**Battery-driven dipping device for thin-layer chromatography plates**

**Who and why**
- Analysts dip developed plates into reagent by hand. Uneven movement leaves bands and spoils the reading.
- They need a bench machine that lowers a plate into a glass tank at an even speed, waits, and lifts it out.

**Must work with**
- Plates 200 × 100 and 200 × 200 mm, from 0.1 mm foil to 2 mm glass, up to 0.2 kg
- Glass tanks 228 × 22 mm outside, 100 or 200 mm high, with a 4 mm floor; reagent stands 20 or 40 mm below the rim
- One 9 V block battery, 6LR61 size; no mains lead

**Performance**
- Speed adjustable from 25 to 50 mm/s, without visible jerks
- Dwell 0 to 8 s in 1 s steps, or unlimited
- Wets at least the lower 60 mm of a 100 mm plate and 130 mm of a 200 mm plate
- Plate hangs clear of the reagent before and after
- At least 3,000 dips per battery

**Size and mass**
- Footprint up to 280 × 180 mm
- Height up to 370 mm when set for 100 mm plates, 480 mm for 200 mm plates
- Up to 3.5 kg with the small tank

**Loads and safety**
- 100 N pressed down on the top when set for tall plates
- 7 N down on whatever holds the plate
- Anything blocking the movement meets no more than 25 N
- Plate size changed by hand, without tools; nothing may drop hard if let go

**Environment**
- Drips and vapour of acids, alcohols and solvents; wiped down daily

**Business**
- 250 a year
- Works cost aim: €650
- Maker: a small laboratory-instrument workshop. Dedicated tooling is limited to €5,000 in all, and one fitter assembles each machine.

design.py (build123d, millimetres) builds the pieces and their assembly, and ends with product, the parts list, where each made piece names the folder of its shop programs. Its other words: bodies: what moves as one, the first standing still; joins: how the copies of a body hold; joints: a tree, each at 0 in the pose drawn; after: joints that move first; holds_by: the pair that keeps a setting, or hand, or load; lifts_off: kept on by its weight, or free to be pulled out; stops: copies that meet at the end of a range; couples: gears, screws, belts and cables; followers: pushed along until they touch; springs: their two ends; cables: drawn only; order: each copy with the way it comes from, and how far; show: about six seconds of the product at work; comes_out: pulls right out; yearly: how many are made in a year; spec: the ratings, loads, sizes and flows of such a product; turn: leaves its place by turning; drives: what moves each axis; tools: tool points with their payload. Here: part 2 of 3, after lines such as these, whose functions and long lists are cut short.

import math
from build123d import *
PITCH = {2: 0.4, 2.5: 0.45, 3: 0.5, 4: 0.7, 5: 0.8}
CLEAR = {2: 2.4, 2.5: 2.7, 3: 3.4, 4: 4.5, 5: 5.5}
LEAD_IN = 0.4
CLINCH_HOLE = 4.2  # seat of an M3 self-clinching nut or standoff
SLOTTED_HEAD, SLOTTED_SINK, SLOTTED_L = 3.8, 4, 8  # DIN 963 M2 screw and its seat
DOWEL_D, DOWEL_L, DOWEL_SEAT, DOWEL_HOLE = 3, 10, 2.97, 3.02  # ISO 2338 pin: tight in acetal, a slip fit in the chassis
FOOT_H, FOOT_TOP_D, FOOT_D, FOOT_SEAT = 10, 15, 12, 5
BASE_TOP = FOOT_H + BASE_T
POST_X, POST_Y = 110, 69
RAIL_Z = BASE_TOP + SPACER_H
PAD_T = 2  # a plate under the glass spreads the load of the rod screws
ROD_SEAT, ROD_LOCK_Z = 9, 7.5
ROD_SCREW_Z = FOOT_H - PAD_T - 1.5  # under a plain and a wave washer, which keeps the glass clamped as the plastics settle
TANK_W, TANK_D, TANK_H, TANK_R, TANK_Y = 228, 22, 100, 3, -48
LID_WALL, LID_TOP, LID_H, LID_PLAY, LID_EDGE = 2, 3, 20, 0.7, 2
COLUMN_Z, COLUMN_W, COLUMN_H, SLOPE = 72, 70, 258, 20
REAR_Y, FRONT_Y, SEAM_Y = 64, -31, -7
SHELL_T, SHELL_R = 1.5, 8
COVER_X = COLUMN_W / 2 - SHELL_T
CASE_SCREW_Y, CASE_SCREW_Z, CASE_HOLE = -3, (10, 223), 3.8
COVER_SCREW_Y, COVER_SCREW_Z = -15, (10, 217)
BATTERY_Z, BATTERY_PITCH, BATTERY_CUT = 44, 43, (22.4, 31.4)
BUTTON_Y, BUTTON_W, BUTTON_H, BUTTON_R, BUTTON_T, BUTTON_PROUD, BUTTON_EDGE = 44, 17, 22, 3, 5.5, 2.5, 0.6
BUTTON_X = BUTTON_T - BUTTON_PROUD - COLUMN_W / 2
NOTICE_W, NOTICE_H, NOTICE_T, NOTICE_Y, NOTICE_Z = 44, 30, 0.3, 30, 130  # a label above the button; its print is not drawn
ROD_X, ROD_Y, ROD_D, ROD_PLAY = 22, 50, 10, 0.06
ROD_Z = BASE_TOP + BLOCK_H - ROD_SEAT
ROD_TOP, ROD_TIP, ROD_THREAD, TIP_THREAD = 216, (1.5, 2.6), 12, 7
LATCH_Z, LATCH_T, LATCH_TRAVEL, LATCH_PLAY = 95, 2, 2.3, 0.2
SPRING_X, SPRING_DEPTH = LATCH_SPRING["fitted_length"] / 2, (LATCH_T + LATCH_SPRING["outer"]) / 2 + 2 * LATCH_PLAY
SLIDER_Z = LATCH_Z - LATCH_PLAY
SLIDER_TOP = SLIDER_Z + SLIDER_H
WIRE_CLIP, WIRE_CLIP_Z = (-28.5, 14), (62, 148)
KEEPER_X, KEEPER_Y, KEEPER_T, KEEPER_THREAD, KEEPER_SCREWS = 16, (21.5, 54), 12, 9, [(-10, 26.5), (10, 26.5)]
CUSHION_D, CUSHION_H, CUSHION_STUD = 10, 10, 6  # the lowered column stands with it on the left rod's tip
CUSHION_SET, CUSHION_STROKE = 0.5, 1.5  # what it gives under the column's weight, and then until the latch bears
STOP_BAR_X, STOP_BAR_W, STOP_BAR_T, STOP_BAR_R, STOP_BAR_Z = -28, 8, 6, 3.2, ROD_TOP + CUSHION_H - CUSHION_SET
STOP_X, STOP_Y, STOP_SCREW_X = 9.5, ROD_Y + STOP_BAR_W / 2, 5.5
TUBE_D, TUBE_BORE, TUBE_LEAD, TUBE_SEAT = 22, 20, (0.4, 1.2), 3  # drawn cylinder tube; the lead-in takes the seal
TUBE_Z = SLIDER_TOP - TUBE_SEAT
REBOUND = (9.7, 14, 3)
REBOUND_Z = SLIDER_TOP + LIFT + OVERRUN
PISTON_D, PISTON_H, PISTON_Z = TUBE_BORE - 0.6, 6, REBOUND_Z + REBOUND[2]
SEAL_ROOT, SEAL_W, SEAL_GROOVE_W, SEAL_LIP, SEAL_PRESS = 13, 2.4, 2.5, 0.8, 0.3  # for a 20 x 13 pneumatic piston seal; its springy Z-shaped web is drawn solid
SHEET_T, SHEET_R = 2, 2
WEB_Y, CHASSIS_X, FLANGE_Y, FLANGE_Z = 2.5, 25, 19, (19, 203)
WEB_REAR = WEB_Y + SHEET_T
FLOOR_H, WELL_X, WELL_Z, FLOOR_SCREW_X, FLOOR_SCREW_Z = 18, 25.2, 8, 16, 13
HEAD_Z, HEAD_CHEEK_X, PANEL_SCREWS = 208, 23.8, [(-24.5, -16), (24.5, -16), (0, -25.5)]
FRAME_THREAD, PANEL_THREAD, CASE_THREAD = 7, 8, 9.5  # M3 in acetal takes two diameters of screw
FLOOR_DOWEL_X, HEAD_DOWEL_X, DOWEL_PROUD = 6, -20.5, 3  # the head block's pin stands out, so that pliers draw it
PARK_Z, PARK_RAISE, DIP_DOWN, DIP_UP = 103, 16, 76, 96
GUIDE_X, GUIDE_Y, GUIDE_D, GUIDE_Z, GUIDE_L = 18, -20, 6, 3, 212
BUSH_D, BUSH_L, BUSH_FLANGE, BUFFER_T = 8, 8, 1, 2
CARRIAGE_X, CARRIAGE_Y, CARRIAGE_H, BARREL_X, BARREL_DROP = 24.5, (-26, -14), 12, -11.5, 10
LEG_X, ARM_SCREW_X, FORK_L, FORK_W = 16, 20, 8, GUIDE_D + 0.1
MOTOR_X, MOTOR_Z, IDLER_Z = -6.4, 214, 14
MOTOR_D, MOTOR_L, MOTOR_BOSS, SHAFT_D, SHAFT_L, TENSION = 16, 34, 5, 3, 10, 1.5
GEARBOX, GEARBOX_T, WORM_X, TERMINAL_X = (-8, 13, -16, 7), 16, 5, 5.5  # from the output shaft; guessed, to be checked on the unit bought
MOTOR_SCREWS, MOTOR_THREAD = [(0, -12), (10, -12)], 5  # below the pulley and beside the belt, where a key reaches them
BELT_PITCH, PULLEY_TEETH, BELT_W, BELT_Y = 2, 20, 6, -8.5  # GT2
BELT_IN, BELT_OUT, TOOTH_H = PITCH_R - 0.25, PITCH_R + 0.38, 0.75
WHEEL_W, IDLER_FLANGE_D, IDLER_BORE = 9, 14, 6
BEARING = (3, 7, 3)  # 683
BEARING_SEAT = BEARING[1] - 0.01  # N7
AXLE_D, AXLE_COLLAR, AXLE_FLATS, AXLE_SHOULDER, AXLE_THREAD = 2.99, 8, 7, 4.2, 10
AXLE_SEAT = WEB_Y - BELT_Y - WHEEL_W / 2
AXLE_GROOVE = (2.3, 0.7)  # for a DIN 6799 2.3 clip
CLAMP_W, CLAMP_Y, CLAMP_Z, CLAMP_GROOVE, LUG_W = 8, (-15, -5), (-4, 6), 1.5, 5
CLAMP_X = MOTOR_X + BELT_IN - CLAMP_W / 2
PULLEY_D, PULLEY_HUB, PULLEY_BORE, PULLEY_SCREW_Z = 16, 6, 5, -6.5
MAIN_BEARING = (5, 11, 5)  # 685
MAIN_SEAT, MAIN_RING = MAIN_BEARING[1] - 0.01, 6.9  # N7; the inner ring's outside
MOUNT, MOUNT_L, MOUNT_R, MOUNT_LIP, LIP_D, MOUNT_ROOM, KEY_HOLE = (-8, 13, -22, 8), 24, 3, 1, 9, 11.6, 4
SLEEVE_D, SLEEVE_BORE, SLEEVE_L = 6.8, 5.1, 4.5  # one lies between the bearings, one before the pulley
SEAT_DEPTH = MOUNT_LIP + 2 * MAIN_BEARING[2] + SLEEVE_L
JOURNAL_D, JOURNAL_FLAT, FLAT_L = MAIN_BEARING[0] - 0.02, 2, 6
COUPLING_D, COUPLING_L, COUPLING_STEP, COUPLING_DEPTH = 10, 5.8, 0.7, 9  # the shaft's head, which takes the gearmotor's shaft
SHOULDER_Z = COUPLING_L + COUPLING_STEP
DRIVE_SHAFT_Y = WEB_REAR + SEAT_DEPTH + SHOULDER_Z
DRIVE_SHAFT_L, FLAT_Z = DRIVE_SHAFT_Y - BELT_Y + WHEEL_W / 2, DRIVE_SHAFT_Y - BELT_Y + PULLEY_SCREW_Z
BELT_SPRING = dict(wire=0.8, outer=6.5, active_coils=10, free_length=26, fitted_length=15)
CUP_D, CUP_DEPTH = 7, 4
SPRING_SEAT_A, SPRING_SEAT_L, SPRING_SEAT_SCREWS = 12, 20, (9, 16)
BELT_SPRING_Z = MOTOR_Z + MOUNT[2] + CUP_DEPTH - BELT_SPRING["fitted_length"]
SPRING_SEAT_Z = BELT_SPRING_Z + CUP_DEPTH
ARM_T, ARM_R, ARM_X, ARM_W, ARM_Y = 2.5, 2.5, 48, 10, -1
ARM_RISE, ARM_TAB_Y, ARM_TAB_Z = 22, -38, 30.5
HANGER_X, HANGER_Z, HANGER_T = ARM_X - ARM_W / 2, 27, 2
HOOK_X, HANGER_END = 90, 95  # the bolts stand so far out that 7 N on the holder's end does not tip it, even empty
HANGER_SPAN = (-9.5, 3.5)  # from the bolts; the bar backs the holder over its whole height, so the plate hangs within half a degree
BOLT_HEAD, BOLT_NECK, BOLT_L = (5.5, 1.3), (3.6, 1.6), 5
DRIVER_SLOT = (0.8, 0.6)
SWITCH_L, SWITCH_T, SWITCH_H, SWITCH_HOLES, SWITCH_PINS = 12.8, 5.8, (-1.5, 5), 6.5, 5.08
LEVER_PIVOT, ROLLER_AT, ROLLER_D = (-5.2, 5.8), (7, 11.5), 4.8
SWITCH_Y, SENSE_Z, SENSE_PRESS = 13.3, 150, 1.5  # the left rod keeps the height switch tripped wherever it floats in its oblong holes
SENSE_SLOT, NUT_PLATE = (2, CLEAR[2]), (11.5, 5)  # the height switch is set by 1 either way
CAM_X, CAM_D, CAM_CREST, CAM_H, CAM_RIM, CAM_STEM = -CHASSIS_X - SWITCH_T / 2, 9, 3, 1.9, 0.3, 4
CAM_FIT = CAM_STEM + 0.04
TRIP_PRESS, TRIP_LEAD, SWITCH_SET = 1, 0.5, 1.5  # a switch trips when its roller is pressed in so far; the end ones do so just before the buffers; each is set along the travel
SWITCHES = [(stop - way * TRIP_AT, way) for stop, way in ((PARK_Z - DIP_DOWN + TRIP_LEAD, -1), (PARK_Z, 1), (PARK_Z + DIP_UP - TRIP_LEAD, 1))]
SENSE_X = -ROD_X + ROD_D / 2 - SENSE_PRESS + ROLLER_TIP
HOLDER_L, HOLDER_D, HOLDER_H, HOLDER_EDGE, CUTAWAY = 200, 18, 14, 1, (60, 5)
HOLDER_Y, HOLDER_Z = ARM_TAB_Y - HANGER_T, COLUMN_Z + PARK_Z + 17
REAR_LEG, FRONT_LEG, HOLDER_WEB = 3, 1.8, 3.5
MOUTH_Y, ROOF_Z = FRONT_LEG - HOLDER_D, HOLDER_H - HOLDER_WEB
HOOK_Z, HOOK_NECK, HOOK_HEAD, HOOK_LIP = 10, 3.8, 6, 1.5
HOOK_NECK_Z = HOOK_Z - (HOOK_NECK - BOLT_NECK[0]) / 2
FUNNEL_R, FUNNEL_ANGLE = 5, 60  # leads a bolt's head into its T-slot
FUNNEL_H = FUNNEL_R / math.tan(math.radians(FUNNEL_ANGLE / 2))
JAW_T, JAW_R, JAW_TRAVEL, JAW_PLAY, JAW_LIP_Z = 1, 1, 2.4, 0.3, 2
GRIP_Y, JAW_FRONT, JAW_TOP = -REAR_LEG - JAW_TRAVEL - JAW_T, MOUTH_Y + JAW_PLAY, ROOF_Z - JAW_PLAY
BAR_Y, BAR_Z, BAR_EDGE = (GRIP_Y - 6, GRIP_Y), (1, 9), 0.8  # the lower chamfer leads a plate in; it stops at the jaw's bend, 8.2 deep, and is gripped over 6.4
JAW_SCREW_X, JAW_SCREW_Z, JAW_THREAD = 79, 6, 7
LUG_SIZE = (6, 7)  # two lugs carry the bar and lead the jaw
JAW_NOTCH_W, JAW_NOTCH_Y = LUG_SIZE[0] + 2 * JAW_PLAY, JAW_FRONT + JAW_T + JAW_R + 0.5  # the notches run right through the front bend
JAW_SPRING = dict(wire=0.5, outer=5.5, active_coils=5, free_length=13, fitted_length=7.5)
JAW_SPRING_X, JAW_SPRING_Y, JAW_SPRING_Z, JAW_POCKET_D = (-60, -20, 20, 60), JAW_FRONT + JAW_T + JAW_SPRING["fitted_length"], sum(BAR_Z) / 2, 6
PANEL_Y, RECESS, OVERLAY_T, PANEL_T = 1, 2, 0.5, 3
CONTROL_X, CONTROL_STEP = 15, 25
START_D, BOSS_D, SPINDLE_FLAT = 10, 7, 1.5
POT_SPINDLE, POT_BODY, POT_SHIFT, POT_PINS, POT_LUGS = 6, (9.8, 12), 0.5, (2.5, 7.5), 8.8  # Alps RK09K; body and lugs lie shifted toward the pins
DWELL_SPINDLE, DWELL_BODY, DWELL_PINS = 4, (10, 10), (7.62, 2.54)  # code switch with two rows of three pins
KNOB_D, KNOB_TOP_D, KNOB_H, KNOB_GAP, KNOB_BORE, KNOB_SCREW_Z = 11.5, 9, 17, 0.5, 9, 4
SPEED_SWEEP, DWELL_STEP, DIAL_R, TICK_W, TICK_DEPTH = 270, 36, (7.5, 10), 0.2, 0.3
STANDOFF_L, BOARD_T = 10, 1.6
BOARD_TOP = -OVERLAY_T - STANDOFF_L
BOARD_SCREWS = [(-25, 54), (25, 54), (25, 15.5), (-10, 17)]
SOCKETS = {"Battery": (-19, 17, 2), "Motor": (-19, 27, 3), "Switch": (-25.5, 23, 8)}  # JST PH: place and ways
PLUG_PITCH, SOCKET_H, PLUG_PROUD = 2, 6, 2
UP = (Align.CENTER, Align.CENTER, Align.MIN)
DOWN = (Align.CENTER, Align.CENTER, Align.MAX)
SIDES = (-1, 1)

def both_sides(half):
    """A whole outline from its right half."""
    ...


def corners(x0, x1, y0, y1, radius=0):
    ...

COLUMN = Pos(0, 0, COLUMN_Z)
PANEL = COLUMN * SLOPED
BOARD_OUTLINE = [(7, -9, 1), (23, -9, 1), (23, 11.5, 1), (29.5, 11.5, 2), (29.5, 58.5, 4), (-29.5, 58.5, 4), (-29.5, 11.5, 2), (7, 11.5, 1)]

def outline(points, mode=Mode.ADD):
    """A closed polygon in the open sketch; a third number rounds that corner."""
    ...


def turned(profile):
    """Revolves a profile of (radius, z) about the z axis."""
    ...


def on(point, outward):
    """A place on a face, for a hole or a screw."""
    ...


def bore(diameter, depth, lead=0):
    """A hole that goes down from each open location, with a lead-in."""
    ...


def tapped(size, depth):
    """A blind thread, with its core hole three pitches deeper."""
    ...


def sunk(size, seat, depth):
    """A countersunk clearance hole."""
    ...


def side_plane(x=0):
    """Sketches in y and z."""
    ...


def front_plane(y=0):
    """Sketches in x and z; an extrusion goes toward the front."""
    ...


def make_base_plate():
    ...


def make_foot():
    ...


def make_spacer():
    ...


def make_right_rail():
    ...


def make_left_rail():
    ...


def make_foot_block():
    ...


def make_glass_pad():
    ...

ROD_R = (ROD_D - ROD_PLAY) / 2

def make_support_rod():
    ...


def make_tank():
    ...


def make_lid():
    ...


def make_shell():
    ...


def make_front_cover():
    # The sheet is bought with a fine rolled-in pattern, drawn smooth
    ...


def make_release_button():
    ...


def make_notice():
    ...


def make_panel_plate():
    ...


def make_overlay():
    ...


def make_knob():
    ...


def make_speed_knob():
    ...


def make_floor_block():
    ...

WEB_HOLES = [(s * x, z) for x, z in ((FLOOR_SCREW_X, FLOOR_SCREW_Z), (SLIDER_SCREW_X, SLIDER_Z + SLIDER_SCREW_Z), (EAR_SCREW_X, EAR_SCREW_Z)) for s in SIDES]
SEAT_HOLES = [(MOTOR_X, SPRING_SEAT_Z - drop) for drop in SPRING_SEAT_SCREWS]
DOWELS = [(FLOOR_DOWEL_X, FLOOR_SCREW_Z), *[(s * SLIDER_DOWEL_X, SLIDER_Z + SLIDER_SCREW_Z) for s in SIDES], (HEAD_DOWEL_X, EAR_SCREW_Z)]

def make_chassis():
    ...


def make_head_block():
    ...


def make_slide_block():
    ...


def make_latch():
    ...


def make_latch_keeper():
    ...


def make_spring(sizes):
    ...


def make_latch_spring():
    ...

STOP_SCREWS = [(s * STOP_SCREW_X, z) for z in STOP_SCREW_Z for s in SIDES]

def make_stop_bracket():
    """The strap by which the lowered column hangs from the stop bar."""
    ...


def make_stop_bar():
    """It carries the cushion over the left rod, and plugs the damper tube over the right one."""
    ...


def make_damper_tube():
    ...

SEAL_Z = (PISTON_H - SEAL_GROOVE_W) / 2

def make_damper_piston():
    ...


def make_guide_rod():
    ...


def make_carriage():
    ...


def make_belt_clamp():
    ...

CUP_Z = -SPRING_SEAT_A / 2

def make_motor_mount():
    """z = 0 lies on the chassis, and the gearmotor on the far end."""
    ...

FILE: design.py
def make_drive_shaft():
    head, step, journal = COUPLING_D / 2, SLEEVE_D / 2, JOURNAL_D / 2
    with BuildPart() as shaft:
        turned([(0, 0), (head, 0), (head, COUPLING_L), (step, COUPLING_L), (step, SHOULDER_Z), (journal, SHOULDER_Z),
                (journal, DRIVE_SHAFT_L - LEAD_IN), (journal - LEAD_IN, DRIVE_SHAFT_L), (0, DRIVE_SHAFT_L)])
        with Locations(on((0, 0, 0), (0, 0, -1))):
            bore(SHAFT_D, COUPLING_DEPTH, LEAD_IN)
        with Locations(on((0, head, COUPLING_L / 2), (0, 1, 0))):
            bore(3, head)
        with BuildSketch(Plane.XY.offset(FLAT_Z)):
            outline(corners(-head, head, JOURNAL_FLAT, head))
        extrude(amount=FLAT_L / 2, both=True, mode=Mode.SUBTRACT)
    return shaft.part


def make_shaft_sleeve():
    return make_ring(SLEEVE_BORE, SLEEVE_D, SLEEVE_L)


def make_spring_seat():
    with BuildPart() as seat:
        Box(SPRING_SEAT_A, SPRING_SEAT_A, SPRING_SEAT_L, align=DOWN)
        bore(CUP_D, CUP_DEPTH)
        with Locations([on((0, -SPRING_SEAT_A / 2, -drop), (0, -1, 0)) for drop in SPRING_SEAT_SCREWS]):
            tapped(3, FRAME_THREAD)
    return seat.part


def make_belt_spring():
    return make_spring(BELT_SPRING)


IDLER_R = BELT_IN - TOOTH_H


def make_idler():
    flange, half = IDLER_FLANGE_D / 2, WHEEL_W / 2
    with BuildPart() as idler:
        turned([(0, -half), (flange, -half), (flange, 1 - half), (IDLER_R, 1 - half), (IDLER_R, half - 1), (flange, half - 1), (flange, half), (0, half)])
        Hole(IDLER_BORE / 2)
        with Locations([on((0, 0, s * half), (0, 0, s)) for s in SIDES]):
            bore(BEARING_SEAT, BEARING[2], 0.2)
    return idler.part


AXLE_CLIP = AXLE_SEAT + WHEEL_W + 0.1
AXLE_TIP = AXLE_CLIP + AXLE_GROOVE[1] + 1.2
AXLE_COLLAR_L = AXLE_SEAT - 1


def make_idler_axle():
    with BuildPart() as axle:
        turned([(0, -AXLE_THREAD), (1.5, -AXLE_THREAD), (2, 0.5 - AXLE_THREAD), (2, -1.5), (1.5, -1.5), (1.5, 0), (AXLE_COLLAR / 2, 0), (AXLE_COLLAR / 2, AXLE_COLLAR_L),
                (AXLE_SHOULDER / 2, AXLE_COLLAR_L), (AXLE_SHOULDER / 2, AXLE_SEAT), (AXLE_D / 2, AXLE_SEAT), (AXLE_D / 2, AXLE_CLIP),
                (AXLE_GROOVE[0] / 2, AXLE_CLIP), (AXLE_GROOVE[0] / 2, AXLE_CLIP + AXLE_GROOVE[1]), (AXLE_D / 2, AXLE_CLIP + AXLE_GROOVE[1]),
                (AXLE_D / 2, AXLE_TIP - 0.3), (AXLE_D / 2 - 0.3, AXLE_TIP), (0, AXLE_TIP)])
        with BuildSketch(Plane.XY.offset(1)), GridLocations(AXLE_FLATS + AXLE_COLLAR, 0, 2, 1):
            Rectangle(AXLE_COLLAR, AXLE_COLLAR)
        extrude(amount=AXLE_COLLAR_L, mode=Mode.SUBTRACT)
    return axle.part


def make_nut_plate():
    with BuildPart() as plate:
        with BuildSketch():
            RectangleRounded(*NUT_PLATE, 1)
            with GridLocations(SWITCH_HOLES, 0, 2, 1):
                Circle(1, mode=Mode.SUBTRACT)
        extrude(amount=SHEET_T)
    return plate.part


def make_switch_cam():
    stem = CAM_FIT / 2
    with BuildPart() as cam:
        turned([(0, -ARM_T - 0.4), (stem - 0.2, -ARM_T - 0.4), (stem, -ARM_T), (stem, 0), (CAM_D / 2, 0), (CAM_D / 2, CAM_RIM), (CAM_CREST / 2, CAM_H), (0, CAM_H)])
    return cam.part


# ---------------------------------------------------------------- arm and plate holder

def make_arm():
    front, under, outer_r = ARM_Y - ARM_T, ARM_RISE - ARM_T, ARM_R + ARM_T
    with BuildPart() as arm:
        with BuildSketch(side_plane()):
            outline([(ARM_Y, -ARM_W / 2), (ARM_Y, ARM_RISE, outer_r), (ARM_TAB_Y + ARM_T, ARM_RISE, ARM_R), (ARM_TAB_Y + ARM_T, ARM_TAB_Z),
                     (ARM_TAB_Y, ARM_TAB_Z), (ARM_TAB_Y, under, outer_r), (front, under, ARM_R), (front, -ARM_W / 2)])
        extrude(amount=ARM_X, both=True)
        with BuildSketch(front_plane(ARM_Y)):
            outline(both_sides([(ARM_X, -ARM_W / 2, 2), (ARM_X, ARM_TAB_Z, 1), (ARM_X - ARM_W, ARM_TAB_Z, 1), (ARM_X - ARM_W, ARM_W / 2, 2)]))
            with GridLocations(2 * ARM_SCREW_X, 0, 2, 1):
                Circle(CLEAR[3] / 2, mode=Mode.SUBTRACT)
            with Locations([(s * HANGER_X, HANGER_Z) for s in SIDES]):
                Circle(1, mode=Mode.SUBTRACT)  # M2 threads for the hanger bar's screws
            with Locations((CAM_X, 0)):
                Circle(CAM_STEM / 2, mode=Mode.SUBTRACT)
        extrude(amount=ARM_Y - ARM_TAB_Y, mode=Mode.INTERSECT)
    return arm.part


def make_hanger_bar():
    with BuildPart() as bar:
        with BuildSketch():
            outline(corners(-HANGER_END, HANGER_END, *HANGER_SPAN, 1))
            with GridLocations(2 * HOOK_X, 0, 2, 1):
                Circle(CLEAR[2.5] / 2, mode=Mode.SUBTRACT)
        extrude(amount=HANGER_T)
        with Locations([(s * HANGER_X, 0, HANGER_T) for s in SIDES]):
            sunk(2, SLOTTED_SINK, HANGER_T)
    return bar.part


BOLT_D, BOLT_CORE, BOLT_RELIEF, BOLT_EDGE, BOLT_TOP = 2.5, 1.9, 0.8, 0.3, BOLT_NECK[1] + BOLT_HEAD[1]


def make_hanger_bolt():
    core, shank, neck, head = BOLT_CORE / 2, BOLT_D / 2, BOLT_NECK[0] / 2, BOLT_HEAD[0] / 2
    with BuildPart() as bolt:
        turned([(0, -BOLT_L), (core, -BOLT_L), (shank, BOLT_EDGE - BOLT_L), (shank, -BOLT_RELIEF), (core, -BOLT_RELIEF), (core, 0), (neck, 0), (neck, BOLT_NECK[1]),
                (head - LEAD_IN, BOLT_NECK[1]), (head, BOLT_NECK[1] + LEAD_IN), (head, BOLT_TOP - BOLT_EDGE), (head - BOLT_EDGE, BOLT_TOP), (0, BOLT_TOP)])
        with Locations((0, 0, BOLT_TOP)):
            Box(2 * BOLT_HEAD[0], *DRIVER_SLOT, align=DOWN, mode=Mode.SUBTRACT)
    return bolt.part


def make_holder():
    with BuildPart() as holder:
        with BuildSketch(side_plane()):
            outline([(0, 0), (0, HOLDER_H, HOLDER_EDGE), (-HOLDER_D, HOLDER_H, HOLDER_EDGE), (-HOLDER_D, 0), (MOUTH_Y, 0), (MOUTH_Y, ROOF_Z), (-REAR_LEG, ROOF_Z), (-REAR_LEG, 0)])
        extrude(amount=HOLDER_L / 2, both=True)
        with BuildSketch():
            outline(corners(-CUTAWAY[0] / 2, CUTAWAY[0] / 2, -HOLDER_D, CUTAWAY[1] - HOLDER_D))
        extrude(amount=HOLDER_H, mode=Mode.SUBTRACT)
        for y, z, width in ((0, HOOK_NECK_Z, HOOK_NECK), (-HOOK_LIP, HOOK_Z, HOOK_HEAD)):  # T-slots for the hanger bolts
            with BuildSketch(front_plane(y)), GridLocations(2 * HOOK_X, 0, 2, 1):
                SlotCenterToCenter(2 * z, width, rotation=90)
            extrude(amount=HOOK_LIP, mode=Mode.SUBTRACT)
        with Locations([(s * HOOK_X, -REAR_LEG) for s in SIDES]):
            Cone(FUNNEL_R, 0, FUNNEL_H, align=UP, mode=Mode.SUBTRACT)
        with Locations([on((s * JAW_SCREW_X, -HOLDER_D, JAW_SCREW_Z), (0, -1, 0)) for s in SIDES]):
            sunk(2, SLOTTED_SINK, FRONT_LEG)
    return holder.part


def make_clamp_bar():
    (front, rear), (low, high) = BAR_Y, BAR_Z
    with BuildPart() as bar:
        with BuildSketch(side_plane()):
            outline([(front, low), (rear - BAR_EDGE, low), (rear, low + BAR_EDGE), (rear, high - BAR_EDGE), (rear - BAR_EDGE, high), (front + BAR_EDGE, high), (front, high - BAR_EDGE)])
        extrude(amount=HOLDER_L / 2, both=True)
        with BuildSketch(front_plane(front)), Locations([(s * JAW_SCREW_X, low + LUG_SIZE[1] / 2) for s in SIDES]):
            Rectangle(*LUG_SIZE)
        extrude(amount=front - MOUTH_Y)
        with Locations([on((s * JAW_SCREW_X, MOUTH_Y, JAW_SCREW_Z), (0, -1, 0)) for s in SIDES]):
            tapped(2, JAW_THREAD)
        with Locations([on((x, front, JAW_SPRING_Z), (0, -1, 0)) for x in JAW_SPRING_X]):
            bore(JAW_POCKET_D, JAW_SPRING_Y - front)
    return bar.part


def make_jaw():
    rear, inner, under, outer_r = GRIP_Y + JAW_T, JAW_FRONT + JAW_T, JAW_TOP - JAW_T, JAW_R + JAW_T
    with BuildPart() as jaw:
        with BuildSketch(side_plane()):
            outline([(rear, 0), (rear, JAW_TOP, outer_r), (JAW_FRONT, JAW_TOP, outer_r), (JAW_FRONT, JAW_LIP_Z),
                     (inner, JAW_LIP_Z), (inner, under, JAW_R), (GRIP_Y, under, JAW_R), (GRIP_Y, 0)])
        extrude(amount=HOLDER_L / 2, both=True)
        with BuildSketch(front_plane(JAW_NOTCH_Y)), GridLocations(2 * JAW_SCREW_X, 0, 2, 1):
            Rectangle(JAW_NOTCH_W, 2 * HOLDER_H)
        extrude(amount=JAW_NOTCH_Y - JAW_FRONT, mode=Mode.SUBTRACT)
    return jaw.part


def make_jaw_spring():
    return make_spring(JAW_SPRING)


def make_board():
    with BuildPart() as board:
        with BuildSketch():
            outline(BOARD_OUTLINE)
            with Locations(BOARD_SCREWS):
                Circle(1.6, mode=Mode.SUBTRACT)
            with Locations((CONTROL_X, POT_SHIFT)), GridLocations(POT_LUGS, 0, 2, 1):
                Circle(0.9, mode=Mode.SUBTRACT)  # for the potentiometer's lugs
        extrude(amount=BOARD_T)
    return board.part


# ---------------------------------------------------------------- bought units

MOTOR_AXIS_Z, MOTOR_END = -MOTOR_D / 2 - 0.5, GEARBOX[2] - MOTOR_L


def make_gearmotor():
    with BuildPart() as motor:
        with BuildSketch():
            outline(corners(*GEARBOX, 2))
        extrude(amount=-GEARBOX_T)
        Cylinder(MOTOR_BOSS / 2, 1.5, align=UP)
        with Locations(on((WORM_X, MOTOR_END, MOTOR_AXIS_Z), (0, 1, 0))):
            Cylinder(MOTOR_D / 2, MOTOR_L + 0.5, align=UP)
        with Locations([(WORM_X + s * TERMINAL_X, MOTOR_END - 1.5, MOTOR_AXIS_Z) for s in SIDES]):
            Box(0.4, 3, 2)
        with Locations((0, 0, 1.5)):
            bore(SHAFT_D + 0.04, 7.5)
        with Locations(MOTOR_SCREWS):
            bore(3, MOTOR_THREAD)
    return motor.part


def make_motor_shaft():
    with BuildPart() as shaft:
        turned([(0, -6), (SHAFT_D / 2 - 0.01, -6), (SHAFT_D / 2 - 0.01, SHAFT_L - 0.3), (SHAFT_D / 2 - 0.3, SHAFT_L), (0, SHAFT_L)])
        with BuildSketch(Plane.XY.offset(3)):
            outline(corners(-2, 2, 1, 2))
        extrude(amount=SHAFT_L, mode=Mode.SUBTRACT)
    return shaft.part


def make_drive_pulley():
    face = WHEEL_W / 2 - 1
    with BuildPart() as pulley:
        with BuildSketch():
            Circle(BELT_IN)
            with PolarLocations(BELT_IN - 0.2, PULLEY_TEETH):
                Circle(0.6, mode=Mode.SUBTRACT)
        extrude(amount=face, both=True)
        with Locations((0, 0, face)):
            Cylinder(PULLEY_D / 2, 1, align=UP)
        with Locations((0, 0, -face)):
            Cylinder(PULLEY_D / 2, PULLEY_HUB, align=DOWN)
        Hole(PULLEY_BORE / 2)
        with Locations(on((0, PULLEY_D / 2, PULLEY_SCREW_Z), (0, 1, 0))):
            bore(3, PULLEY_D / 2)
    return pulley.part


def make_belt():
    span, seat = MOTOR_Z - IDLER_Z, BELT_IN - 0.2
    with BuildPart() as belt:
        with BuildSketch():
            SlotCenterToCenter(span, 2 * BELT_OUT, rotation=90)
            SlotCenterToCenter(span, 2 * BELT_IN, rotation=90, mode=Mode.SUBTRACT)
            with GridLocations(2 * seat, BELT_PITCH, 2, span // BELT_PITCH + 1):
                Circle(TOOTH_H - 0.2)
            for s in SIDES:
                with Locations((0, s * span / 2)), PolarLocations(seat, PULLEY_TEETH // 2 - 1, s * 18, s * 162):
                    Circle(TOOTH_H - 0.2)
        extrude(amount=BELT_W / 2, both=True)
    return belt.part


def make_bush():
    inner, outer = GUIDE_D / 2 + 0.01, BUSH_D / 2 + 0.02  # sold oversize for an H7 seat
    with BuildPart() as bush:
        turned([(inner, BUSH_FLANGE), (6, BUSH_FLANGE), (6, 0), (outer, 0), (outer, BUSH_FLANGE - BUSH_L), (inner, BUSH_FLANGE - BUSH_L)])
    return bush.part


def make_ring(inside, outside, height):
    with BuildPart() as ring:
        Cylinder(outside / 2, height, align=UP)
        Hole(inside / 2)
    return ring.part


def make_cushion():
    with BuildPart() as cushion:
        turned([(0, 0), (CUSHION_D / 2, 0, 0.5), (CUSHION_D / 2, CUSHION_H), (2, CUSHION_H), (2, CUSHION_H + CUSHION_STUD), (0, CUSHION_H + CUSHION_STUD)])
    return cushion.part


def make_piston_seal():
    root, lip = SEAL_ROOT / 2, TUBE_BORE / 2 + SEAL_PRESS
    with BuildPart() as seal:
        turned([(root, 0), (lip - SEAL_LIP, 0), (lip, SEAL_LIP), (lip, SEAL_W - SEAL_LIP), (lip - SEAL_LIP, SEAL_W), (root, SEAL_W)])
    return seal.part


def make_switch():
    with BuildPart() as switch:
        with BuildSketch():
            outline(corners(-SWITCH_L / 2, SWITCH_L / 2, *SWITCH_H))
            with GridLocations(SWITCH_HOLES, 0, 2, 1):
                Circle(1.05, mode=Mode.SUBTRACT)
        extrude(amount=SWITCH_T / 2, both=True)
        with BuildSketch(), Locations((0, SWITCH_H[0] - 1.75)), GridLocations(SWITCH_PINS, 0, 3, 1):
            Rectangle(0.4, 3.5)
        extrude(amount=0.9, both=True)
        with BuildSketch(*[Plane.XY.offset(z) for z in (-SWITCH_T / 2, SWITCH_T / 2 - 1.2)]), Locations(LEVER_PIVOT):
            Rectangle(2.4, 2)
            Circle(0.45, mode=Mode.SUBTRACT)
        extrude(amount=1.2)
    return switch.part


def make_switch_lever():
    roller = (ROLLER_AT[0] - LEVER_PIVOT[0], ROLLER_AT[1] - LEVER_PIVOT[1])
    with BuildPart() as lever:
        with BuildSketch():
            outline([(0, -0.15), (roller[0], 2.7), (roller[0], roller[1]), (roller[0] - 2.5, 2.4), (0, 0.15)])
        extrude(amount=1.65, both=True)
        Cylinder(0.42, SWITCH_T)
        with Locations(roller):
            Cylinder(ROLLER_D / 2, 2.8)
    return lever.part


def lever_angle(press):
    """How far a switch's lever has turned when its roller is pressed in."""
    along, high = ROLLER_AT[0] - LEVER_PIVOT[0], ROLLER_AT[1] - LEVER_PIVOT[1]
    return math.degrees(math.atan2(high, along) - math.asin((high - press) / math.hypot(along, high)))


def make_wire_clip():
    with BuildPart() as clip:
        with BuildSketch():
            Circle(3)
            outline(corners(2.5, -CHASSIS_X - WIRE_CLIP[0], -5, 5))
            Circle(2.2, mode=Mode.SUBTRACT)
            outline(corners(-4, 0, -0.4, 0.4), Mode.SUBTRACT)
        extrude(amount=3, both=True)
    return clip.part


CELL = (17.5, 26.5, 48.5)  # 6LR61
CASE_L, CASE_FLANGE, SNAP_PITCH = 53, (27, 53, 2), 12.7


def make_battery_case():
    width, height = BATTERY_CUT[0] - 0.4, BATTERY_CUT[1] - 0.4
    half = CASE_FLANGE[0] / 2
    with BuildPart() as case:
        with BuildSketch():
            outline([(half, -17.5, 4), (half, 17.5, 4), (0, 28.3, 6), (-half, 17.5, 4), (-half, -17.5, 4), (0, -28.3, 6)])
            with GridLocations(0, BATTERY_PITCH, 1, 2):
                Circle(1.6, mode=Mode.SUBTRACT)
        extrude(amount=CASE_FLANGE[2])
        with BuildSketch():
            RectangleRounded(width, height, 1)
        extrude(amount=-CASE_L)
        with BuildSketch(Plane.XY.offset(CASE_FLANGE[2])):
            Rectangle(width - 2, height - 2)
        extrude(amount=1.5 - CASE_FLANGE[2] - CASE_L, mode=Mode.SUBTRACT)
        with BuildSketch(), GridLocations(0, SNAP_PITCH, 1, 2):
            Rectangle(3, 0.4)
        extrude(amount=-CASE_L, mode=Mode.SUBTRACT)
    return case.part


CELL_SEAT = 0.5  # where the cell's foot lies, from the shell's face


def make_battery_contact():
    with BuildPart() as contact:
        with BuildSketch(side_plane()):
            tip = CELL_SEAT - CELL[2]
            outline([(-0.2, -CASE_L - 4), (0.2, -CASE_L - 4), (0.2, tip - 0.4), (3, tip - 0.4), (3, tip), (-0.2, tip)])
        extrude(amount=1.5, both=True)
    return contact.part


def make_battery_drawer():
    with BuildPart() as drawer:
        with BuildSketch(Plane.XY.offset(CASE_FLANGE[2])):
            RectangleRounded(22, 32, 1)
        extrude(amount=1.5)
        with BuildSketch(Plane.XY.offset(CASE_FLANGE[2])):
            Rectangle(19.6, 28.8)
        extrude(amount=-50)
        with BuildSketch(Plane.XY.offset(CELL_SEAT)):
            outline(corners(-CELL[0] / 2, 10, -CELL[1] / 2, CELL[1] / 2 + 0.2))
        extrude(amount=-CELL[2] - 1, mode=Mode.SUBTRACT)
        with BuildSketch(Plane.XY.offset(CASE_FLANGE[2] + 1.5)):
            outline([(11, -4), (11, 4), (5, 0)])  # nail notch
        extrude(amount=-1, mode=Mode.SUBTRACT)
    return drawer.part


def make_battery():
    with BuildPart() as cell:
        with BuildSketch():
            RectangleRounded(CELL[0], CELL[1], 2)
        extrude(amount=CELL[2] - 3)
        for s, diameter in ((1, 5.8), (-1, 8.4)):
            with Locations((0, s * SNAP_PITCH / 2, CELL[2] - 3)):
                Cylinder(diameter / 2, 3, align=UP)
    return cell.part


CONTROL_H = 6.5
ROTOR_Z, ROTOR_H, ROTOR_RIM = 2, 1.5, 1  # the rotor keeps a spindle in its case


def make_control(body, spindle, shift=0):
    with BuildPart() as control:
        with Locations((0, shift)):
            Box(*body, CONTROL_H, align=UP)
        Cylinder(BOSS_D / 2, CONTROL_H + 1, align=UP)
        with Locations((0, 0, CONTROL_H + 1)):
            bore(spindle + 0.04, CONTROL_H - 1)
        with Locations((0, 0, ROTOR_Z)):
            Cylinder(spindle / 2 + ROTOR_RIM + 0.1, ROTOR_H + 0.05, align=UP, mode=Mode.SUBTRACT)
    return control.part


def make_spindle(diameter):
    top, radius = KNOB_GAP + KNOB_BORE - BOARD_TOP, diameter / 2
    with BuildPart() as spindle:
        turned([(0, ROTOR_Z), (radius - 0.02, ROTOR_Z), (radius - 0.02, top - 0.3), (radius - 0.3, top), (0, top)])
        with Locations((0, 0, ROTOR_Z)):
            Cylinder(radius + ROTOR_RIM, ROTOR_H, align=UP)
        with BuildSketch(Plane.XY.offset(top)):
            outline(corners(-radius, radius, SPINDLE_FLAT, radius))
        extrude(amount=2 - KNOB_BORE, mode=Mode.SUBTRACT)
    return spindle.part


START_TRAVEL, START_PROUD = 0.25, 3


def make_start_switch():
    with BuildPart() as switch:
        Box(6, 6, 4.5, align=UP)
        with Locations((0, 0, 4.5)):
            bore(3.56, 3)
    return switch.part


def make_start_button():
    top = START_PROUD - BOARD_TOP
    with BuildPart() as button:
        turned([(0, 1.5 + START_TRAVEL), (1.75, 1.5 + START_TRAVEL), (1.75, 7), (START_D / 2, 7), (START_D / 2, top, 0.8), (0, top)])
    return button.part


def make_socket(ways):
    with BuildPart() as socket:
        Box(4.5, PLUG_PITCH * ways + 1.9, SOCKET_H, align=DOWN)
        with BuildSketch(Plane.XY.offset(-1.5)):
            Rectangle(3.5, PLUG_PITCH * ways + 0.9)
            outline(corners(0, 3, -0.6, 0.6))  # key
        extrude(amount=-SOCKET_H, mode=Mode.SUBTRACT)
    return socket.part


def make_plug(ways):
    with BuildPart() as plug:
        with BuildSketch(Plane.XY.offset(-1.5)):
            Rectangle(3.54, PLUG_PITCH * ways + 0.9)
            outline(corners(0, 2.25, -0.5, 0.5))
        extrude(amount=1.5 - SOCKET_H)
        with Locations((0, 0, -SOCKET_H)):
            Box(4.5, PLUG_PITCH * ways + 1.9, PLUG_PROUD, align=DOWN)
    return plug.part


# ---------------------------------------------------------------- standard parts

def hex_socket(z, flats, depth):
    with BuildSketch(Plane.XY.offset(z)) as key:
        RegularPolygon(flats / 2, 6, major_radius=False)
    extrude(key.sketch, amount=-depth, mode=Mode.SUBTRACT)


def shank(size, length):
    return [(0, -length), (0.38 * size, -length), (size / 2, 0.12 * size - length)]


def make_cap_screw(size, length):
    head, key = {2: (3.8, 1.5), 4: (7, 3), 5: (8.5, 4)}[size]
    with BuildPart() as screw:
        turned(shank(size, length) + [(size / 2, 0), (head / 2, 0), (head / 2, 0.9 * size), (0.45 * head, size), (0, size)])
        hex_socket(size, key, 0.55 * size)
    return screw.part


def make_button_screw(length):
    with BuildPart() as screw:
        turned(shank(3, length) + [(1.5, 0), (2.85, 0), (2.85, 0.25), (2.3, 1.25, 1.5), (1.2, 1.65), (0, 1.65)])
        hex_socket(1.65, 2, 1.1)
    return screw.part


def make_sunk_screw(length):
    with BuildPart() as screw:
        turned(shank(3, length) + [(1.5, -1.86), (3.36, 0), (0, 0)])
        hex_socket(0, 2, 1.3)
    return screw.part


def make_slotted_screw():
    with BuildPart() as screw:
        turned(shank(2, SLOTTED_L) + [(1, 1 - SLOTTED_HEAD / 2), (SLOTTED_HEAD / 2, 0), (0, 0)])
        Box(SLOTTED_HEAD, 0.5, 0.5, align=DOWN, mode=Mode.SUBTRACT)
    return screw.part


def make_dowel():
    with BuildPart() as dowel:
        Cylinder(DOWEL_D / 2, DOWEL_L, align=UP)
        chamfer(dowel.edges().filter_by(GeomType.CIRCLE), 0.3)
    return dowel.part


def make_set_screw(size, length):
    with BuildPart() as screw:
        turned(shank(size, length) + [(size / 2, 0), (0, 0)])
        hex_socket(0, size / 2, 0.39 * length)
    return screw.part


def make_nut():
    with BuildPart() as nut:
        with BuildSketch():
            RegularPolygon(2.5, 6, major_radius=False)
            Circle(1.25, mode=Mode.SUBTRACT)
        extrude(amount=2)
    return nut.part


def make_clinch_nut():
    with BuildPart() as nut:
        turned([(1.5, -0.9), (CLINCH_HOLE / 2, -0.9), (CLINCH_HOLE / 2, 0), (3.15, 0), (3.15, 1.5), (1.5, 1.5)])
    return nut.part


def make_clip(groove, outside, thickness):
    with BuildPart() as clip:
        with BuildSketch():
            Circle(outside / 2)
            Circle(groove / 2, mode=Mode.SUBTRACT)
            outline(corners(-0.41 * groove, 0.41 * groove, -outside, 0), Mode.SUBTRACT)
        extrude(amount=thickness)
    return clip.part


# ---------------------------------------------------------------- places

X, Y, Z = (1, 0, 0), (0, 1, 0), (0, 0, 1)
LEFT, FRONT, BELOW = (-1, 0, 0), (0, -1, 0), (0, 0, -1)
FORWARD = Rot(90, 0, 0)  # a piece's z points to the front
REARWARD = Rot(-90, 0, 0) * Rot(0, 0, 180)  # a piece's z points to the rear
POSTS = [(a * POST_X, b * POST_Y) for a in SIDES for b in SIDES]
CARRIAGE = COLUMN * Pos(0, 0, PARK_Z)
HOLDER = Pos(0, HOLDER_Y, HOLDER_Z)
MOTOR_MOUNT = COLUMN * Pos(MOTOR_X, WEB_REAR, MOTOR_Z) * FORWARD
MOTOR = MOTOR_MOUNT * Pos(0, 0, -MOUNT_L)
DRIVE_SHAFT = COLUMN * Pos(MOTOR_X, DRIVE_SHAFT_Y, MOTOR_Z) * FORWARD
SPRING_AXIS = COLUMN * Pos(MOTOR_X, WEB_REAR - CUP_Z, 0)
DAMPER = COLUMN * Pos(ROD_X, ROD_Y, 0)
PULLEY = COLUMN * Pos(MOTOR_X, BELT_Y, MOTOR_Z) * FORWARD
IDLER = COLUMN * Pos(MOTOR_X, BELT_Y, IDLER_Z) * FORWARD
AXLE = COLUMN * Pos(MOTOR_X, WEB_Y, IDLER_Z) * FORWARD
BATTERY = COLUMN * Pos(0, REAR_Y, BATTERY_Z) * REARWARD
BOARD = PANEL * Pos(0, 0, BOARD_TOP - BOARD_T)
SPEED, DWELL, START = [PANEL * Pos(CONTROL_X, k * CONTROL_STEP, BOARD_TOP) for k in range(3)]
SPINDLES = [SPEED, DWELL * Rot(0, 0, DWELL_STEP / 2)]  # the dwell switch rests in its detent for 4 s
KNOBS = [place * Pos(0, 0, KNOB_GAP - BOARD_TOP) for place in SPINDLES]

SOCKET = {name: BOARD * Pos(x, s) for name, (x, s, _) in SOCKETS.items()}
SWITCH = [COLUMN * Plane((CAM_X, SWITCH_Y, z), x_dir=(0, 0, way), z_dir=(way, 0, 0)).location for z, way in SWITCHES]
SWITCH += [COLUMN * Plane((SENSE_X, STOP_Y - SWITCH_T / 2, SENSE_Z), x_dir=Z, z_dir=FRONT).location]
SWITCH_SIDE = [1, -1, -1, 1]  # the face on which the screws' heads lie
SWITCH_PRESS = [0, TRIP_PRESS, 0, SENSE_PRESS]
LEVERS = [place * Pos(*LEVER_PIVOT) * Rot(0, 0, -lever_angle(press)) for place, press in zip(SWITCH, SWITCH_PRESS)]
LATCH_MID = COLUMN_Z + LATCH_Z + LATCH_T / 2
SEATED = (SLOTTED_SINK - SLOTTED_HEAD) / 2  # how far a slotted head lies under its face

if __name__ == "__main__":
    foot, spacer, support_rod, guide_rod, sleeve, bush = make_foot(), make_spacer(), make_support_rod(), make_guide_rod(), make_shaft_sleeve(), make_bush()
    switch, lever, contact, dowel = make_switch(), make_switch_lever(), make_battery_contact(), make_dowel()
    hanger_bolt, slotted_m2, jaw_spring, nut, clinch_nut = make_hanger_bolt(), make_slotted_screw(), make_jaw_spring(), make_nut(), make_clinch_nut()
    m3x6, m3x8, m3x10, sunk_m3x10 = make_button_screw(6), make_button_screw(8), make_button_screw(10), make_sunk_screw(10)
    nut_plate, m2x10, m4x45, m5x20 = make_nut_plate(), make_cap_screw(2, 10), make_cap_screw(4, 45), make_cap_screw(5, 20)
    set_m3, set_m4, sunk_m3x20, wire_clip = make_set_screw(3, 3), make_set_screw(4, 5), make_sunk_screw(20), make_wire_clip()
    washer, wave_washer = make_ring(5.3, 10, 1), make_ring(5.3, 10, 0.5)
    buffer, standoff = make_ring(5.8, 11, BUFFER_T), make_ring(3, CLINCH_HOLE, STANDOFF_L)
    inner_ring, outer_ring = make_ring(BEARING[0], 4.3, BEARING[2]), make_ring(4.4, BEARING[1], BEARING[2])
    bearings = [IDLER * Pos(0, 0, z) for z in (-WHEEL_W / 2, WHEEL_W / 2 - BEARING[2])]
    main_inner, main_outer = make_ring(MAIN_BEARING[0], MAIN_RING, MAIN_BEARING[2]), make_ring(MAIN_RING + 0.1, *MAIN_BEARING[1:])
    main_bearings, m3x30 = [MOTOR_MOUNT * Pos(0, 0, -z) for z in (MOUNT_LIP + MAIN_BEARING[2], SEAT_DEPTH)], make_button_screw(30)
    assembly = Compound(children=[
        Pos(0, 0, FOOT_H) * make_base_plate(),  # Base plate-1
        *[Pos(x, y) * foot for x, y in POSTS],  # Foot
        *[Pos(x, y, BASE_TOP) * spacer for x, y in POSTS],  # Spacer
        *[on((x, y, FOOT_SEAT), BELOW) * m4x45 for x, y in POSTS],  # Rail screw
        Pos(-POST_X, 0, RAIL_Z) * make_left_rail(),  # Left rail-1
        Pos(POST_X, 0, RAIL_Z) * make_right_rail(),  # Right rail-1
        Pos(0, ROD_Y, BASE_TOP) * make_foot_block(),  # Foot block-1
        Pos(0, ROD_Y, FOOT_H - PAD_T) * make_glass_pad(),  # Glass pad-1
        *[Pos(s * ROD_X, ROD_Y, ROD_Z) * support_rod for s in SIDES],  # Support rod
        *[Pos(s * ROD_X, ROD_Y, FOOT_H - PAD_T - 1) * washer for s in SIDES],  # Rod washer
        *[Pos(s * ROD_X, ROD_Y, ROD_SCREW_Z) * wave_washer for s in SIDES],  # Wave washer
        *[on((s * ROD_X, ROD_Y, ROD_SCREW_Z), BELOW) * m5x20 for s in SIDES],  # Rod screw
        *[on((s * ROD_X, ROD_Y + ROD_R + 5, BASE_TOP + ROD_LOCK_Z), Y) * set_m4 for s in SIDES],  # Rod set screw
        DAMPER * Pos(0, 0, REBOUND_Z) * make_ring(*REBOUND),  # Rebound ring-1
        DAMPER * Pos(0, 0, PISTON_Z) * make_damper_piston(),  # Damper piston-1
        DAMPER * Pos(0, 0, PISTON_Z + SEAL_Z) * make_piston_seal(),  # Piston seal-1
        DAMPER * Pos(0, 0, PISTON_Z + PISTON_H - 0.04) * sunk_m3x10,  # Piston screw-1
        Pos(0, TANK_Y, BASE_TOP) * make_tank(),  # Tank-1
        Pos(0, TANK_Y, BASE_TOP + TANK_H + LID_TOP - LID_H) * make_lid(),  # Lid-1

        COLUMN * make_shell(),  # Shell-1
        COLUMN * make_front_cover(),  # Front cover-1
        *[COLUMN * on((s * (COVER_X - SEATED), COVER_SCREW_Y, z), (s, 0, 0)) * slotted_m2 for z in COVER_SCREW_Z for s in SIDES],  # Cover screw
        *[COLUMN * on((s * COLUMN_W / 2, CASE_SCREW_Y, z), (s, 0, 0)) * m3x10 for z in CASE_SCREW_Z for s in SIDES],  # Case screw
        COLUMN * on((0, REAR_Y, CASE_SCREW_Z[0]), Y) * m3x10,  # Case screw-5
        COLUMN * make_floor_block(),  # Floor block-1
        COLUMN * make_chassis(),  # Chassis-1
        COLUMN * Pos(0, 0, SLIDER_Z) * make_slide_block(),  # Slide block-1
        COLUMN * Pos(0, 0, HEAD_Z) * make_head_block(),  # Head block-1
        *[COLUMN * on((x, WEB_Y, z), FRONT) * m3x8 for x, z in WEB_HOLES[:4]],  # Frame screw
        *[COLUMN * on((x, WEB_REAR, z), Y) * m3x8 for x, z in WEB_HOLES[4:]],  # Frame screw
        *[COLUMN * on((x, WEB_Y, z), Y) * dowel for x, z in DOWELS[:3]],  # Frame dowel
        *[COLUMN * on((x, WEB_REAR + DOWEL_PROUD, z), FRONT) * dowel for x, z in DOWELS[3:]],  # Frame dowel
        COLUMN * Pos(0, 0, LATCH_Z) * make_latch(),  # Latch-1
        on((-SPRING_X, BUTTON_Y, LATCH_MID), X) * make_latch_spring(),  # Latch spring-1
        COLUMN * Pos(0, 0, SLIDER_Z) * make_latch_keeper(),  # Latch keeper-1
        *[COLUMN * on((x, y, SLIDER_Z - KEEPER_T + 0.04), BELOW) * sunk_m3x20 for x, y in KEEPER_SCREWS],  # Keeper screw
        Plane((BUTTON_X, BUTTON_Y, LATCH_MID), x_dir=Y, z_dir=LEFT).location * make_release_button(),  # Release button-1
        Plane((-COLUMN_W / 2, NOTICE_Y, COLUMN_Z + NOTICE_Z), x_dir=Y, z_dir=LEFT).location * make_notice(),  # Notice-1
        COLUMN * Pos(0, STOP_Y + SHEET_T, 0) * FORWARD * make_stop_bracket(),  # Stop bracket-1
        *[COLUMN * on((x, STOP_Y + SHEET_T, z), Y) * m3x8 for x, z in STOP_SCREWS],  # Bracket screw
        COLUMN * Pos(0, ROD_Y, STOP_BAR_Z) * make_stop_bar(),  # Stop bar-1
        COLUMN * Pos(-ROD_X, ROD_Y, ROD_TOP - CUSHION_SET) * make_cushion(),  # Cushion-1
        DAMPER * Pos(0, 0, TUBE_Z) * make_damper_tube(),  # Damper tube-1

        *[COLUMN * Pos(s * GUIDE_X, GUIDE_Y, GUIDE_Z) * guide_rod for s in SIDES],  # Guide rod
        *[COLUMN * Pos(-GUIDE_X, GUIDE_Y, z) * buffer for z in (WELL_Z, HEAD_Z - BUFFER_T)],  # Buffer
        MOTOR * make_gearmotor(),  # Gearmotor-1
        MOTOR * make_motor_shaft(),  # Motor shaft-1
        MOTOR_MOUNT * make_motor_mount(),  # Motor mount-1
        *[MOTOR_MOUNT * Pos(x, y, SHEET_T) * m3x30 for x, y in MOTOR_SCREWS],  # Motor screw
        *[place * main_inner for place in main_bearings],  # Main inner ring
        *[place * main_outer for place in main_bearings],  # Main outer ring
        *[place * Pos(0, 0, MAIN_BEARING[2]) * sleeve for place in main_bearings],  # Shaft sleeve
        DRIVE_SHAFT * make_drive_shaft(),  # Drive shaft-1
        DRIVE_SHAFT * on((0, 4, COUPLING_L / 2), Y) * set_m3,  # Coupling screw-1
        SPRING_AXIS * Pos(0, 0, BELT_SPRING_Z) * make_belt_spring(),  # Belt spring-1
        SPRING_AXIS * Pos(0, 0, SPRING_SEAT_Z) * make_spring_seat(),  # Spring seat-1
        *[COLUMN * on((x, WEB_Y, z), FRONT) * m3x8 for x, z in SEAT_HOLES],  # Seat screw
        PULLEY * make_drive_pulley(),  # Drive pulley-1
        PULLEY * on((0, JOURNAL_FLAT + 3, PULLEY_SCREW_Z), Y) * set_m3,  # Pulley screw-1
        AXLE * make_idler_axle(),  # Idler axle-1
        IDLER * make_idler(),  # Idler-1
        *[place * inner_ring for place in bearings],  # Bearing inner ring
        *[place * outer_ring for place in bearings],  # Bearing outer ring
        AXLE * Pos(0, 0, AXLE_CLIP) * make_clip(AXLE_GROOVE[0], 6, 0.6),  # Idler clip-1
        COLUMN * Pos(MOTOR_X, BELT_Y, (MOTOR_Z + IDLER_Z) / 2) * FORWARD * make_belt(),  # Belt-1
        *[place * switch for place in SWITCH],  # Limit switch
        *[place * lever for place in LEVERS],  # Switch lever
        *[place * on((s * SWITCH_HOLES / 2, 0, side * SWITCH_T / 2), (0, 0, side)) * m2x10 for place, side in zip(SWITCH, SWITCH_SIDE) for s in SIDES],  # Switch screw
        *[place * Pos(0, 0, -side * (SWITCH_T / 2 + 1.5 * SHEET_T) - SHEET_T / 2) * nut_plate for place, side in zip(SWITCH, SWITCH_SIDE)],  # Nut plate
        *[COLUMN * Pos(*WIRE_CLIP, z) * wire_clip for z in WIRE_CLIP_Z],  # Wire clip
        COLUMN * Pos(-WIRE_CLIP[0], WIRE_CLIP[1], WIRE_CLIP_Z[1]) * Rot(0, 0, 180) * wire_clip,  # Wire clip-3

        CARRIAGE * make_carriage(),  # Carriage-1
        *[CARRIAGE * on((-GUIDE_X, GUIDE_Y, z), way) * bush for z, way in ((CARRIAGE_H / 2, Z), (-CARRIAGE_H / 2 - BARREL_DROP, BELOW))],  # Bush
        CARRIAGE * Pos(CLAMP_X, CLAMP_Y[0], 0) * make_belt_clamp(),  # Belt clamp-1
        CARRIAGE * on((CLAMP_X, CARRIAGE_Y[0], 0), FRONT) * make_button_screw(16),  # Clamp screw-1
        CARRIAGE * make_arm(),  # Arm-1
        *[CARRIAGE * on((s * ARM_SCREW_X, ARM_Y, 0), Y) * m3x8 for s in SIDES],  # Arm screw
        CARRIAGE * on((CAM_X, ARM_Y, 0), Y) * make_switch_cam(),  # Switch cam-1
        CARRIAGE * Pos(0, ARM_TAB_Y, HANGER_Z) * FORWARD * make_hanger_bar(),  # Hanger bar-1
        *[CARRIAGE * Pos(s * HANGER_X, HOLDER_Y + SEATED, HANGER_Z) * FORWARD * slotted_m2 for s in SIDES],  # Hanger screw
        *[CARRIAGE * Pos(s * HOOK_X, HOLDER_Y, HANGER_Z) * FORWARD * hanger_bolt for s in SIDES],  # Hanger bolt
        *[CARRIAGE * Pos(s * HOOK_X, ARM_TAB_Y, HANGER_Z) * REARWARD * nut for s in SIDES],  # Hanger nut
        HOLDER * make_holder(),  # Holder-1
        HOLDER * make_clamp_bar(),  # Clamp bar-1
        HOLDER * make_jaw(),  # Jaw-1
        *[HOLDER * Pos(s * JAW_SCREW_X, SEATED - HOLDER_D, JAW_SCREW_Z) * FORWARD * Rot(0, 0, 90) * slotted_m2 for s in SIDES],  # Jaw screw
        *[HOLDER * on((x, JAW_SPRING_Y, JAW_SPRING_Z), FRONT) * jaw_spring for x in JAW_SPRING_X],  # Jaw spring

        PANEL * Pos(0, 0, -OVERLAY_T) * make_panel_plate(),  # Panel plate-1
        PANEL * make_overlay(),  # Overlay-1
        *[PANEL * Pos(x, s, -OVERLAY_T - 0.04) * sunk_m3x10 for x, s in PANEL_SCREWS],  # Panel screw
        *[PANEL * Pos(x, s, -OVERLAY_T) * Rot(180, 0, 0) * standoff for x, s in BOARD_SCREWS],  # Standoff
        BOARD * make_board(),  # Board-1
        *[BOARD * on((x, s, 0), BELOW) * m3x6 for x, s in BOARD_SCREWS],  # Board screw
        SPEED * make_control(POT_BODY, POT_SPINDLE, POT_SHIFT),  # Speed potentiometer-1
        SPINDLES[0] * make_spindle(POT_SPINDLE),  # Speed spindle-1
        KNOBS[0] * make_speed_knob(),  # Speed knob-1
        KNOBS[0] * on((0, SPINDLE_FLAT + 4, KNOB_SCREW_Z), Y) * make_set_screw(3, 4),  # Speed knob screw-1
        DWELL * make_control(DWELL_BODY, DWELL_SPINDLE),  # Dwell switch-1
        SPINDLES[1] * make_spindle(DWELL_SPINDLE),  # Dwell spindle-1
        KNOBS[1] * make_knob(),  # Knob-1
        KNOBS[1] * on((0, SPINDLE_FLAT + 3, KNOB_SCREW_Z), Y) * set_m3,  # Knob screw-1
        START * make_start_switch(),  # Start switch-1
        START * make_start_button(),  # Start button-1
        SOCKET["Battery"] * make_socket(2),  # Battery socket-1
        SOCKET["Battery"] * make_plug(2),  # Battery plug-1
        SOCKET["Motor"] * make_socket(3),  # Motor socket-1
        SOCKET["Motor"] * make_plug(3),  # Motor plug-1
        SOCKET["Switch"] * make_socket(8),  # Switch socket-1
        SOCKET["Switch"] * make_plug(8),  # Switch plug-1

        BATTERY * make_battery_case(),  # Battery case-1
        *[BATTERY * Rot(0, 0, turn) * Pos(0, SNAP_PITCH / 2) * contact for turn in (0, 180)],  # Battery contact
        BATTERY * make_battery_drawer(),  # Battery drawer-1
        BATTERY * Pos(0, 0, CELL_SEAT) * Rot(0, 180, 0) * make_battery(),  # Battery-1
        *[BATTERY * on((0, s * BATTERY_PITCH / 2, -SHELL_T), BELOW) * clinch_nut for s in SIDES],  # Clinch nut
        *[BATTERY * Pos(0, s * BATTERY_PITCH / 2, CASE_FLANGE[2]) * m3x6 for s in SIDES],  # Battery screw
    ])


# ---------------------------------------------------------------- product

def at(place, x=0, y=0, z=0):
    """A point of a placed piece, in the product's frame."""
    return [round(v, 4) for v in (place * Pos(x, y, z)).position]


def way(place, x=0, y=0, z=1):
    """A direction of a placed piece, in the product's frame."""
    return [round(v, 6) for v in (place * Pos(x, y, z)).position - place.position]


def copies(name, last, first=1):
    return [f"{name}-{k}" for k in range(first, last + 1)]


def made(name, material, finish, **more):
    return {name: {"folder": name.lower().replace(" ", "_"), "material": material, "finish": finish, **more}}


def thread(size, start, end, male=False):
    return {"male": male, "d": size, "pitch": PITCH[size], "from": list(start), "to": list(end)}


def put(names, source=None, travel=30, **more):
    step = {"put": [names] if isinstance(names, str) else names, **more}
    return {**step, "from": list(source), "travel": travel} if source else step


def lead(colour, *points):
    """A 0.14 mm2 wire inside the column, through points with their directions."""
    return {"d": 1.1, "finish": f"{colour} plastic", "through": [["column", list(point), list(direction)] for point, direction in points]}


def plug_way(name, pin):
    """Where a wire enters its plug."""
    ways = SOCKETS[name][2]
    return at(SOCKET[name], 0, PLUG_PITCH * (pin - (ways - 1) / 2), -SOCKET_H - PLUG_PROUD), way(PANEL)


def switch_lead(number, terminal):
    """From the common or the opening terminal of a limit switch up to the eight-way plug."""
    end = plug_way("Switch", (4, 2, 0, 6)[number] + terminal)
    along = SWITCH_PINS * (1 - 2 * terminal) * (-1 if number == 0 else 1)
    start = at(SWITCH[number], along, SWITCH_H[0] - 3)
    lane = (end[0][0], end[0][1] + 2)
    approach = ((*lane, end[0][2] - 9), Z)
    if number == 3:
        rise = [((-8, 40, start[2] + 1), (-1, 0, 0.2)), ((*lane, start[2] + 22), Z), ((*lane, COLUMN_Z + MOTOR_Z - 15), Z)]
        return lead("yellow", (start, FRONT), *rise, approach, end)
    if number == 2:
        return lead("green", (start, Y), ((-26.5, lane[1], start[2] + 9), Z), approach, end)
    x, y = WIRE_CLIP[0] + 1.4 * terminal - 0.7, WIRE_CLIP[1] + 0.7 - 1.4 * number
    clip = [[((x, y, COLUMN_Z + z + dz), Z) for dz in (-4, 4)] for z in WIRE_CLIP_Z]
    past = [((x, y + 10, z), Z) for z in (start[2] + 7, COLUMN_Z + PARK_Z - 16, COLUMN_Z + SLIDER_TOP)]
    through = [past[0], *clip[0], *past[1:]] if number == 0 else past[::2]
    return lead(("blue", "white")[number], (start, Y), *through, *clip[1], ((-24, lane[1], COLUMN_Z + 182), Z), approach, end)


def battery_lead(pole):
    """A loop of slack lets the shell be drawn off before the plug is pulled; from there the lead lies open on the chassis's right side."""
    start = at(BATTERY, 0, SNAP_PITCH * (0.5 - pole), -CASE_L - 3)
    end = plug_way("Battery", pole)
    side, z, lane = 12 * pole - 6, COLUMN_Z + BATTERY_Z + 22, (end[0][0], end[0][1] + 2)
    x, y = -WIRE_CLIP[0], WIRE_CLIP[1] + 1.4 * pole - 0.7
    loop = [((side, start[1] + 8, z), Y), ((side, ROD_Y - 5, z), Y), ((side, ROD_Y, z + 6), Z), ((side, ROD_Y - 5, z + 12), FRONT), ((side + 10, y + 10, z + 12), X)]
    rise = [((x, y + 10, COLUMN_Z + height), Z) for height in (SLIDER_Z - 5, SLIDER_TOP + 4)]
    clip = [((x, y, COLUMN_Z + WIRE_CLIP_Z[1] + dz), Z) for dz in (-4, 4)]
    across = [((x - 2, y + 11, COLUMN_Z + 168), Z), ((0, lane[1] - 2, COLUMN_Z + 181), (-1, 0, 0.1)), ((-12, lane[1] - 2, COLUMN_Z + 184), (-1, 0, 0.6)), ((*lane, end[0][2] - 14), Z)]
    return lead(("red", "black")[pole], (start, (side, 0, 0)), ((side, start[1], start[2] + 7), Z), *loop, *rise, *clip, *across, end)


def motor_lead(pole):
    start = at(MOTOR, WORM_X + TERMINAL_X * (2 * pole - 1), MOTOR_END - 2, MOTOR_AXIS_Z)
    end = plug_way("Motor", 2 - 2 * pole)
    low, lane = start[2] - 9 - 2 * pole, (end[0][0], end[0][1] + 2)
    return lead(("red", "black")[pole], (start, BELOW), (((start[0] + lane[0]) / 2, (start[1] + lane[1]) / 2, low), (-1, 1, 0)),
                ((*lane, low + 12), Z), ((*lane, end[0][2] - 10), Z), end)


ALUMINIUM, SHEET, STAINLESS, TURNING_STAINLESS, ACETAL = "aluminium 6061-T6", "aluminium 5052-H32", "stainless steel 304", "stainless steel 303", "acetal (POM)"
BLACK, WHITE, ANODISED = "black plastic", "white plastic", "#141416 anodised"
GEARMOTOR = "coreless DC motor 16 mm, 6 V 1 W, 9 ohm, with self-locking worm gearbox 100:1, 0.06 Nm at 50 rpm, rated for 0.08 Nm at standstill"
MICROSWITCH = "subminiature microswitch with roller lever, 0.1 A 30 V"
BATTERY_HOLDER = "panel battery holder with drawer for one 9 V block"
POTENTIOMETER = "9 mm potentiometer Alps RK09K, upright, 100k linear, flatted 6 mm shaft 20 long"
CODED_SWITCH = "10-position BCD rotary switch with detent, 10 x 10, six pins on 7.62 x 2.54, 4 mm spindle 20 long"
PUSH_BUTTON = "6 mm push button switch with red cap, 50 mA 12 V"
NORMAL = way(PANEL)
UNDER = way(PANEL, z=-1)
LEVER_NAMES = ["bottom switch", "middle switch", "top switch", "height switch"]

product = {
    "name": "Chromatogram plate immersion device",
    "yearly": 250,
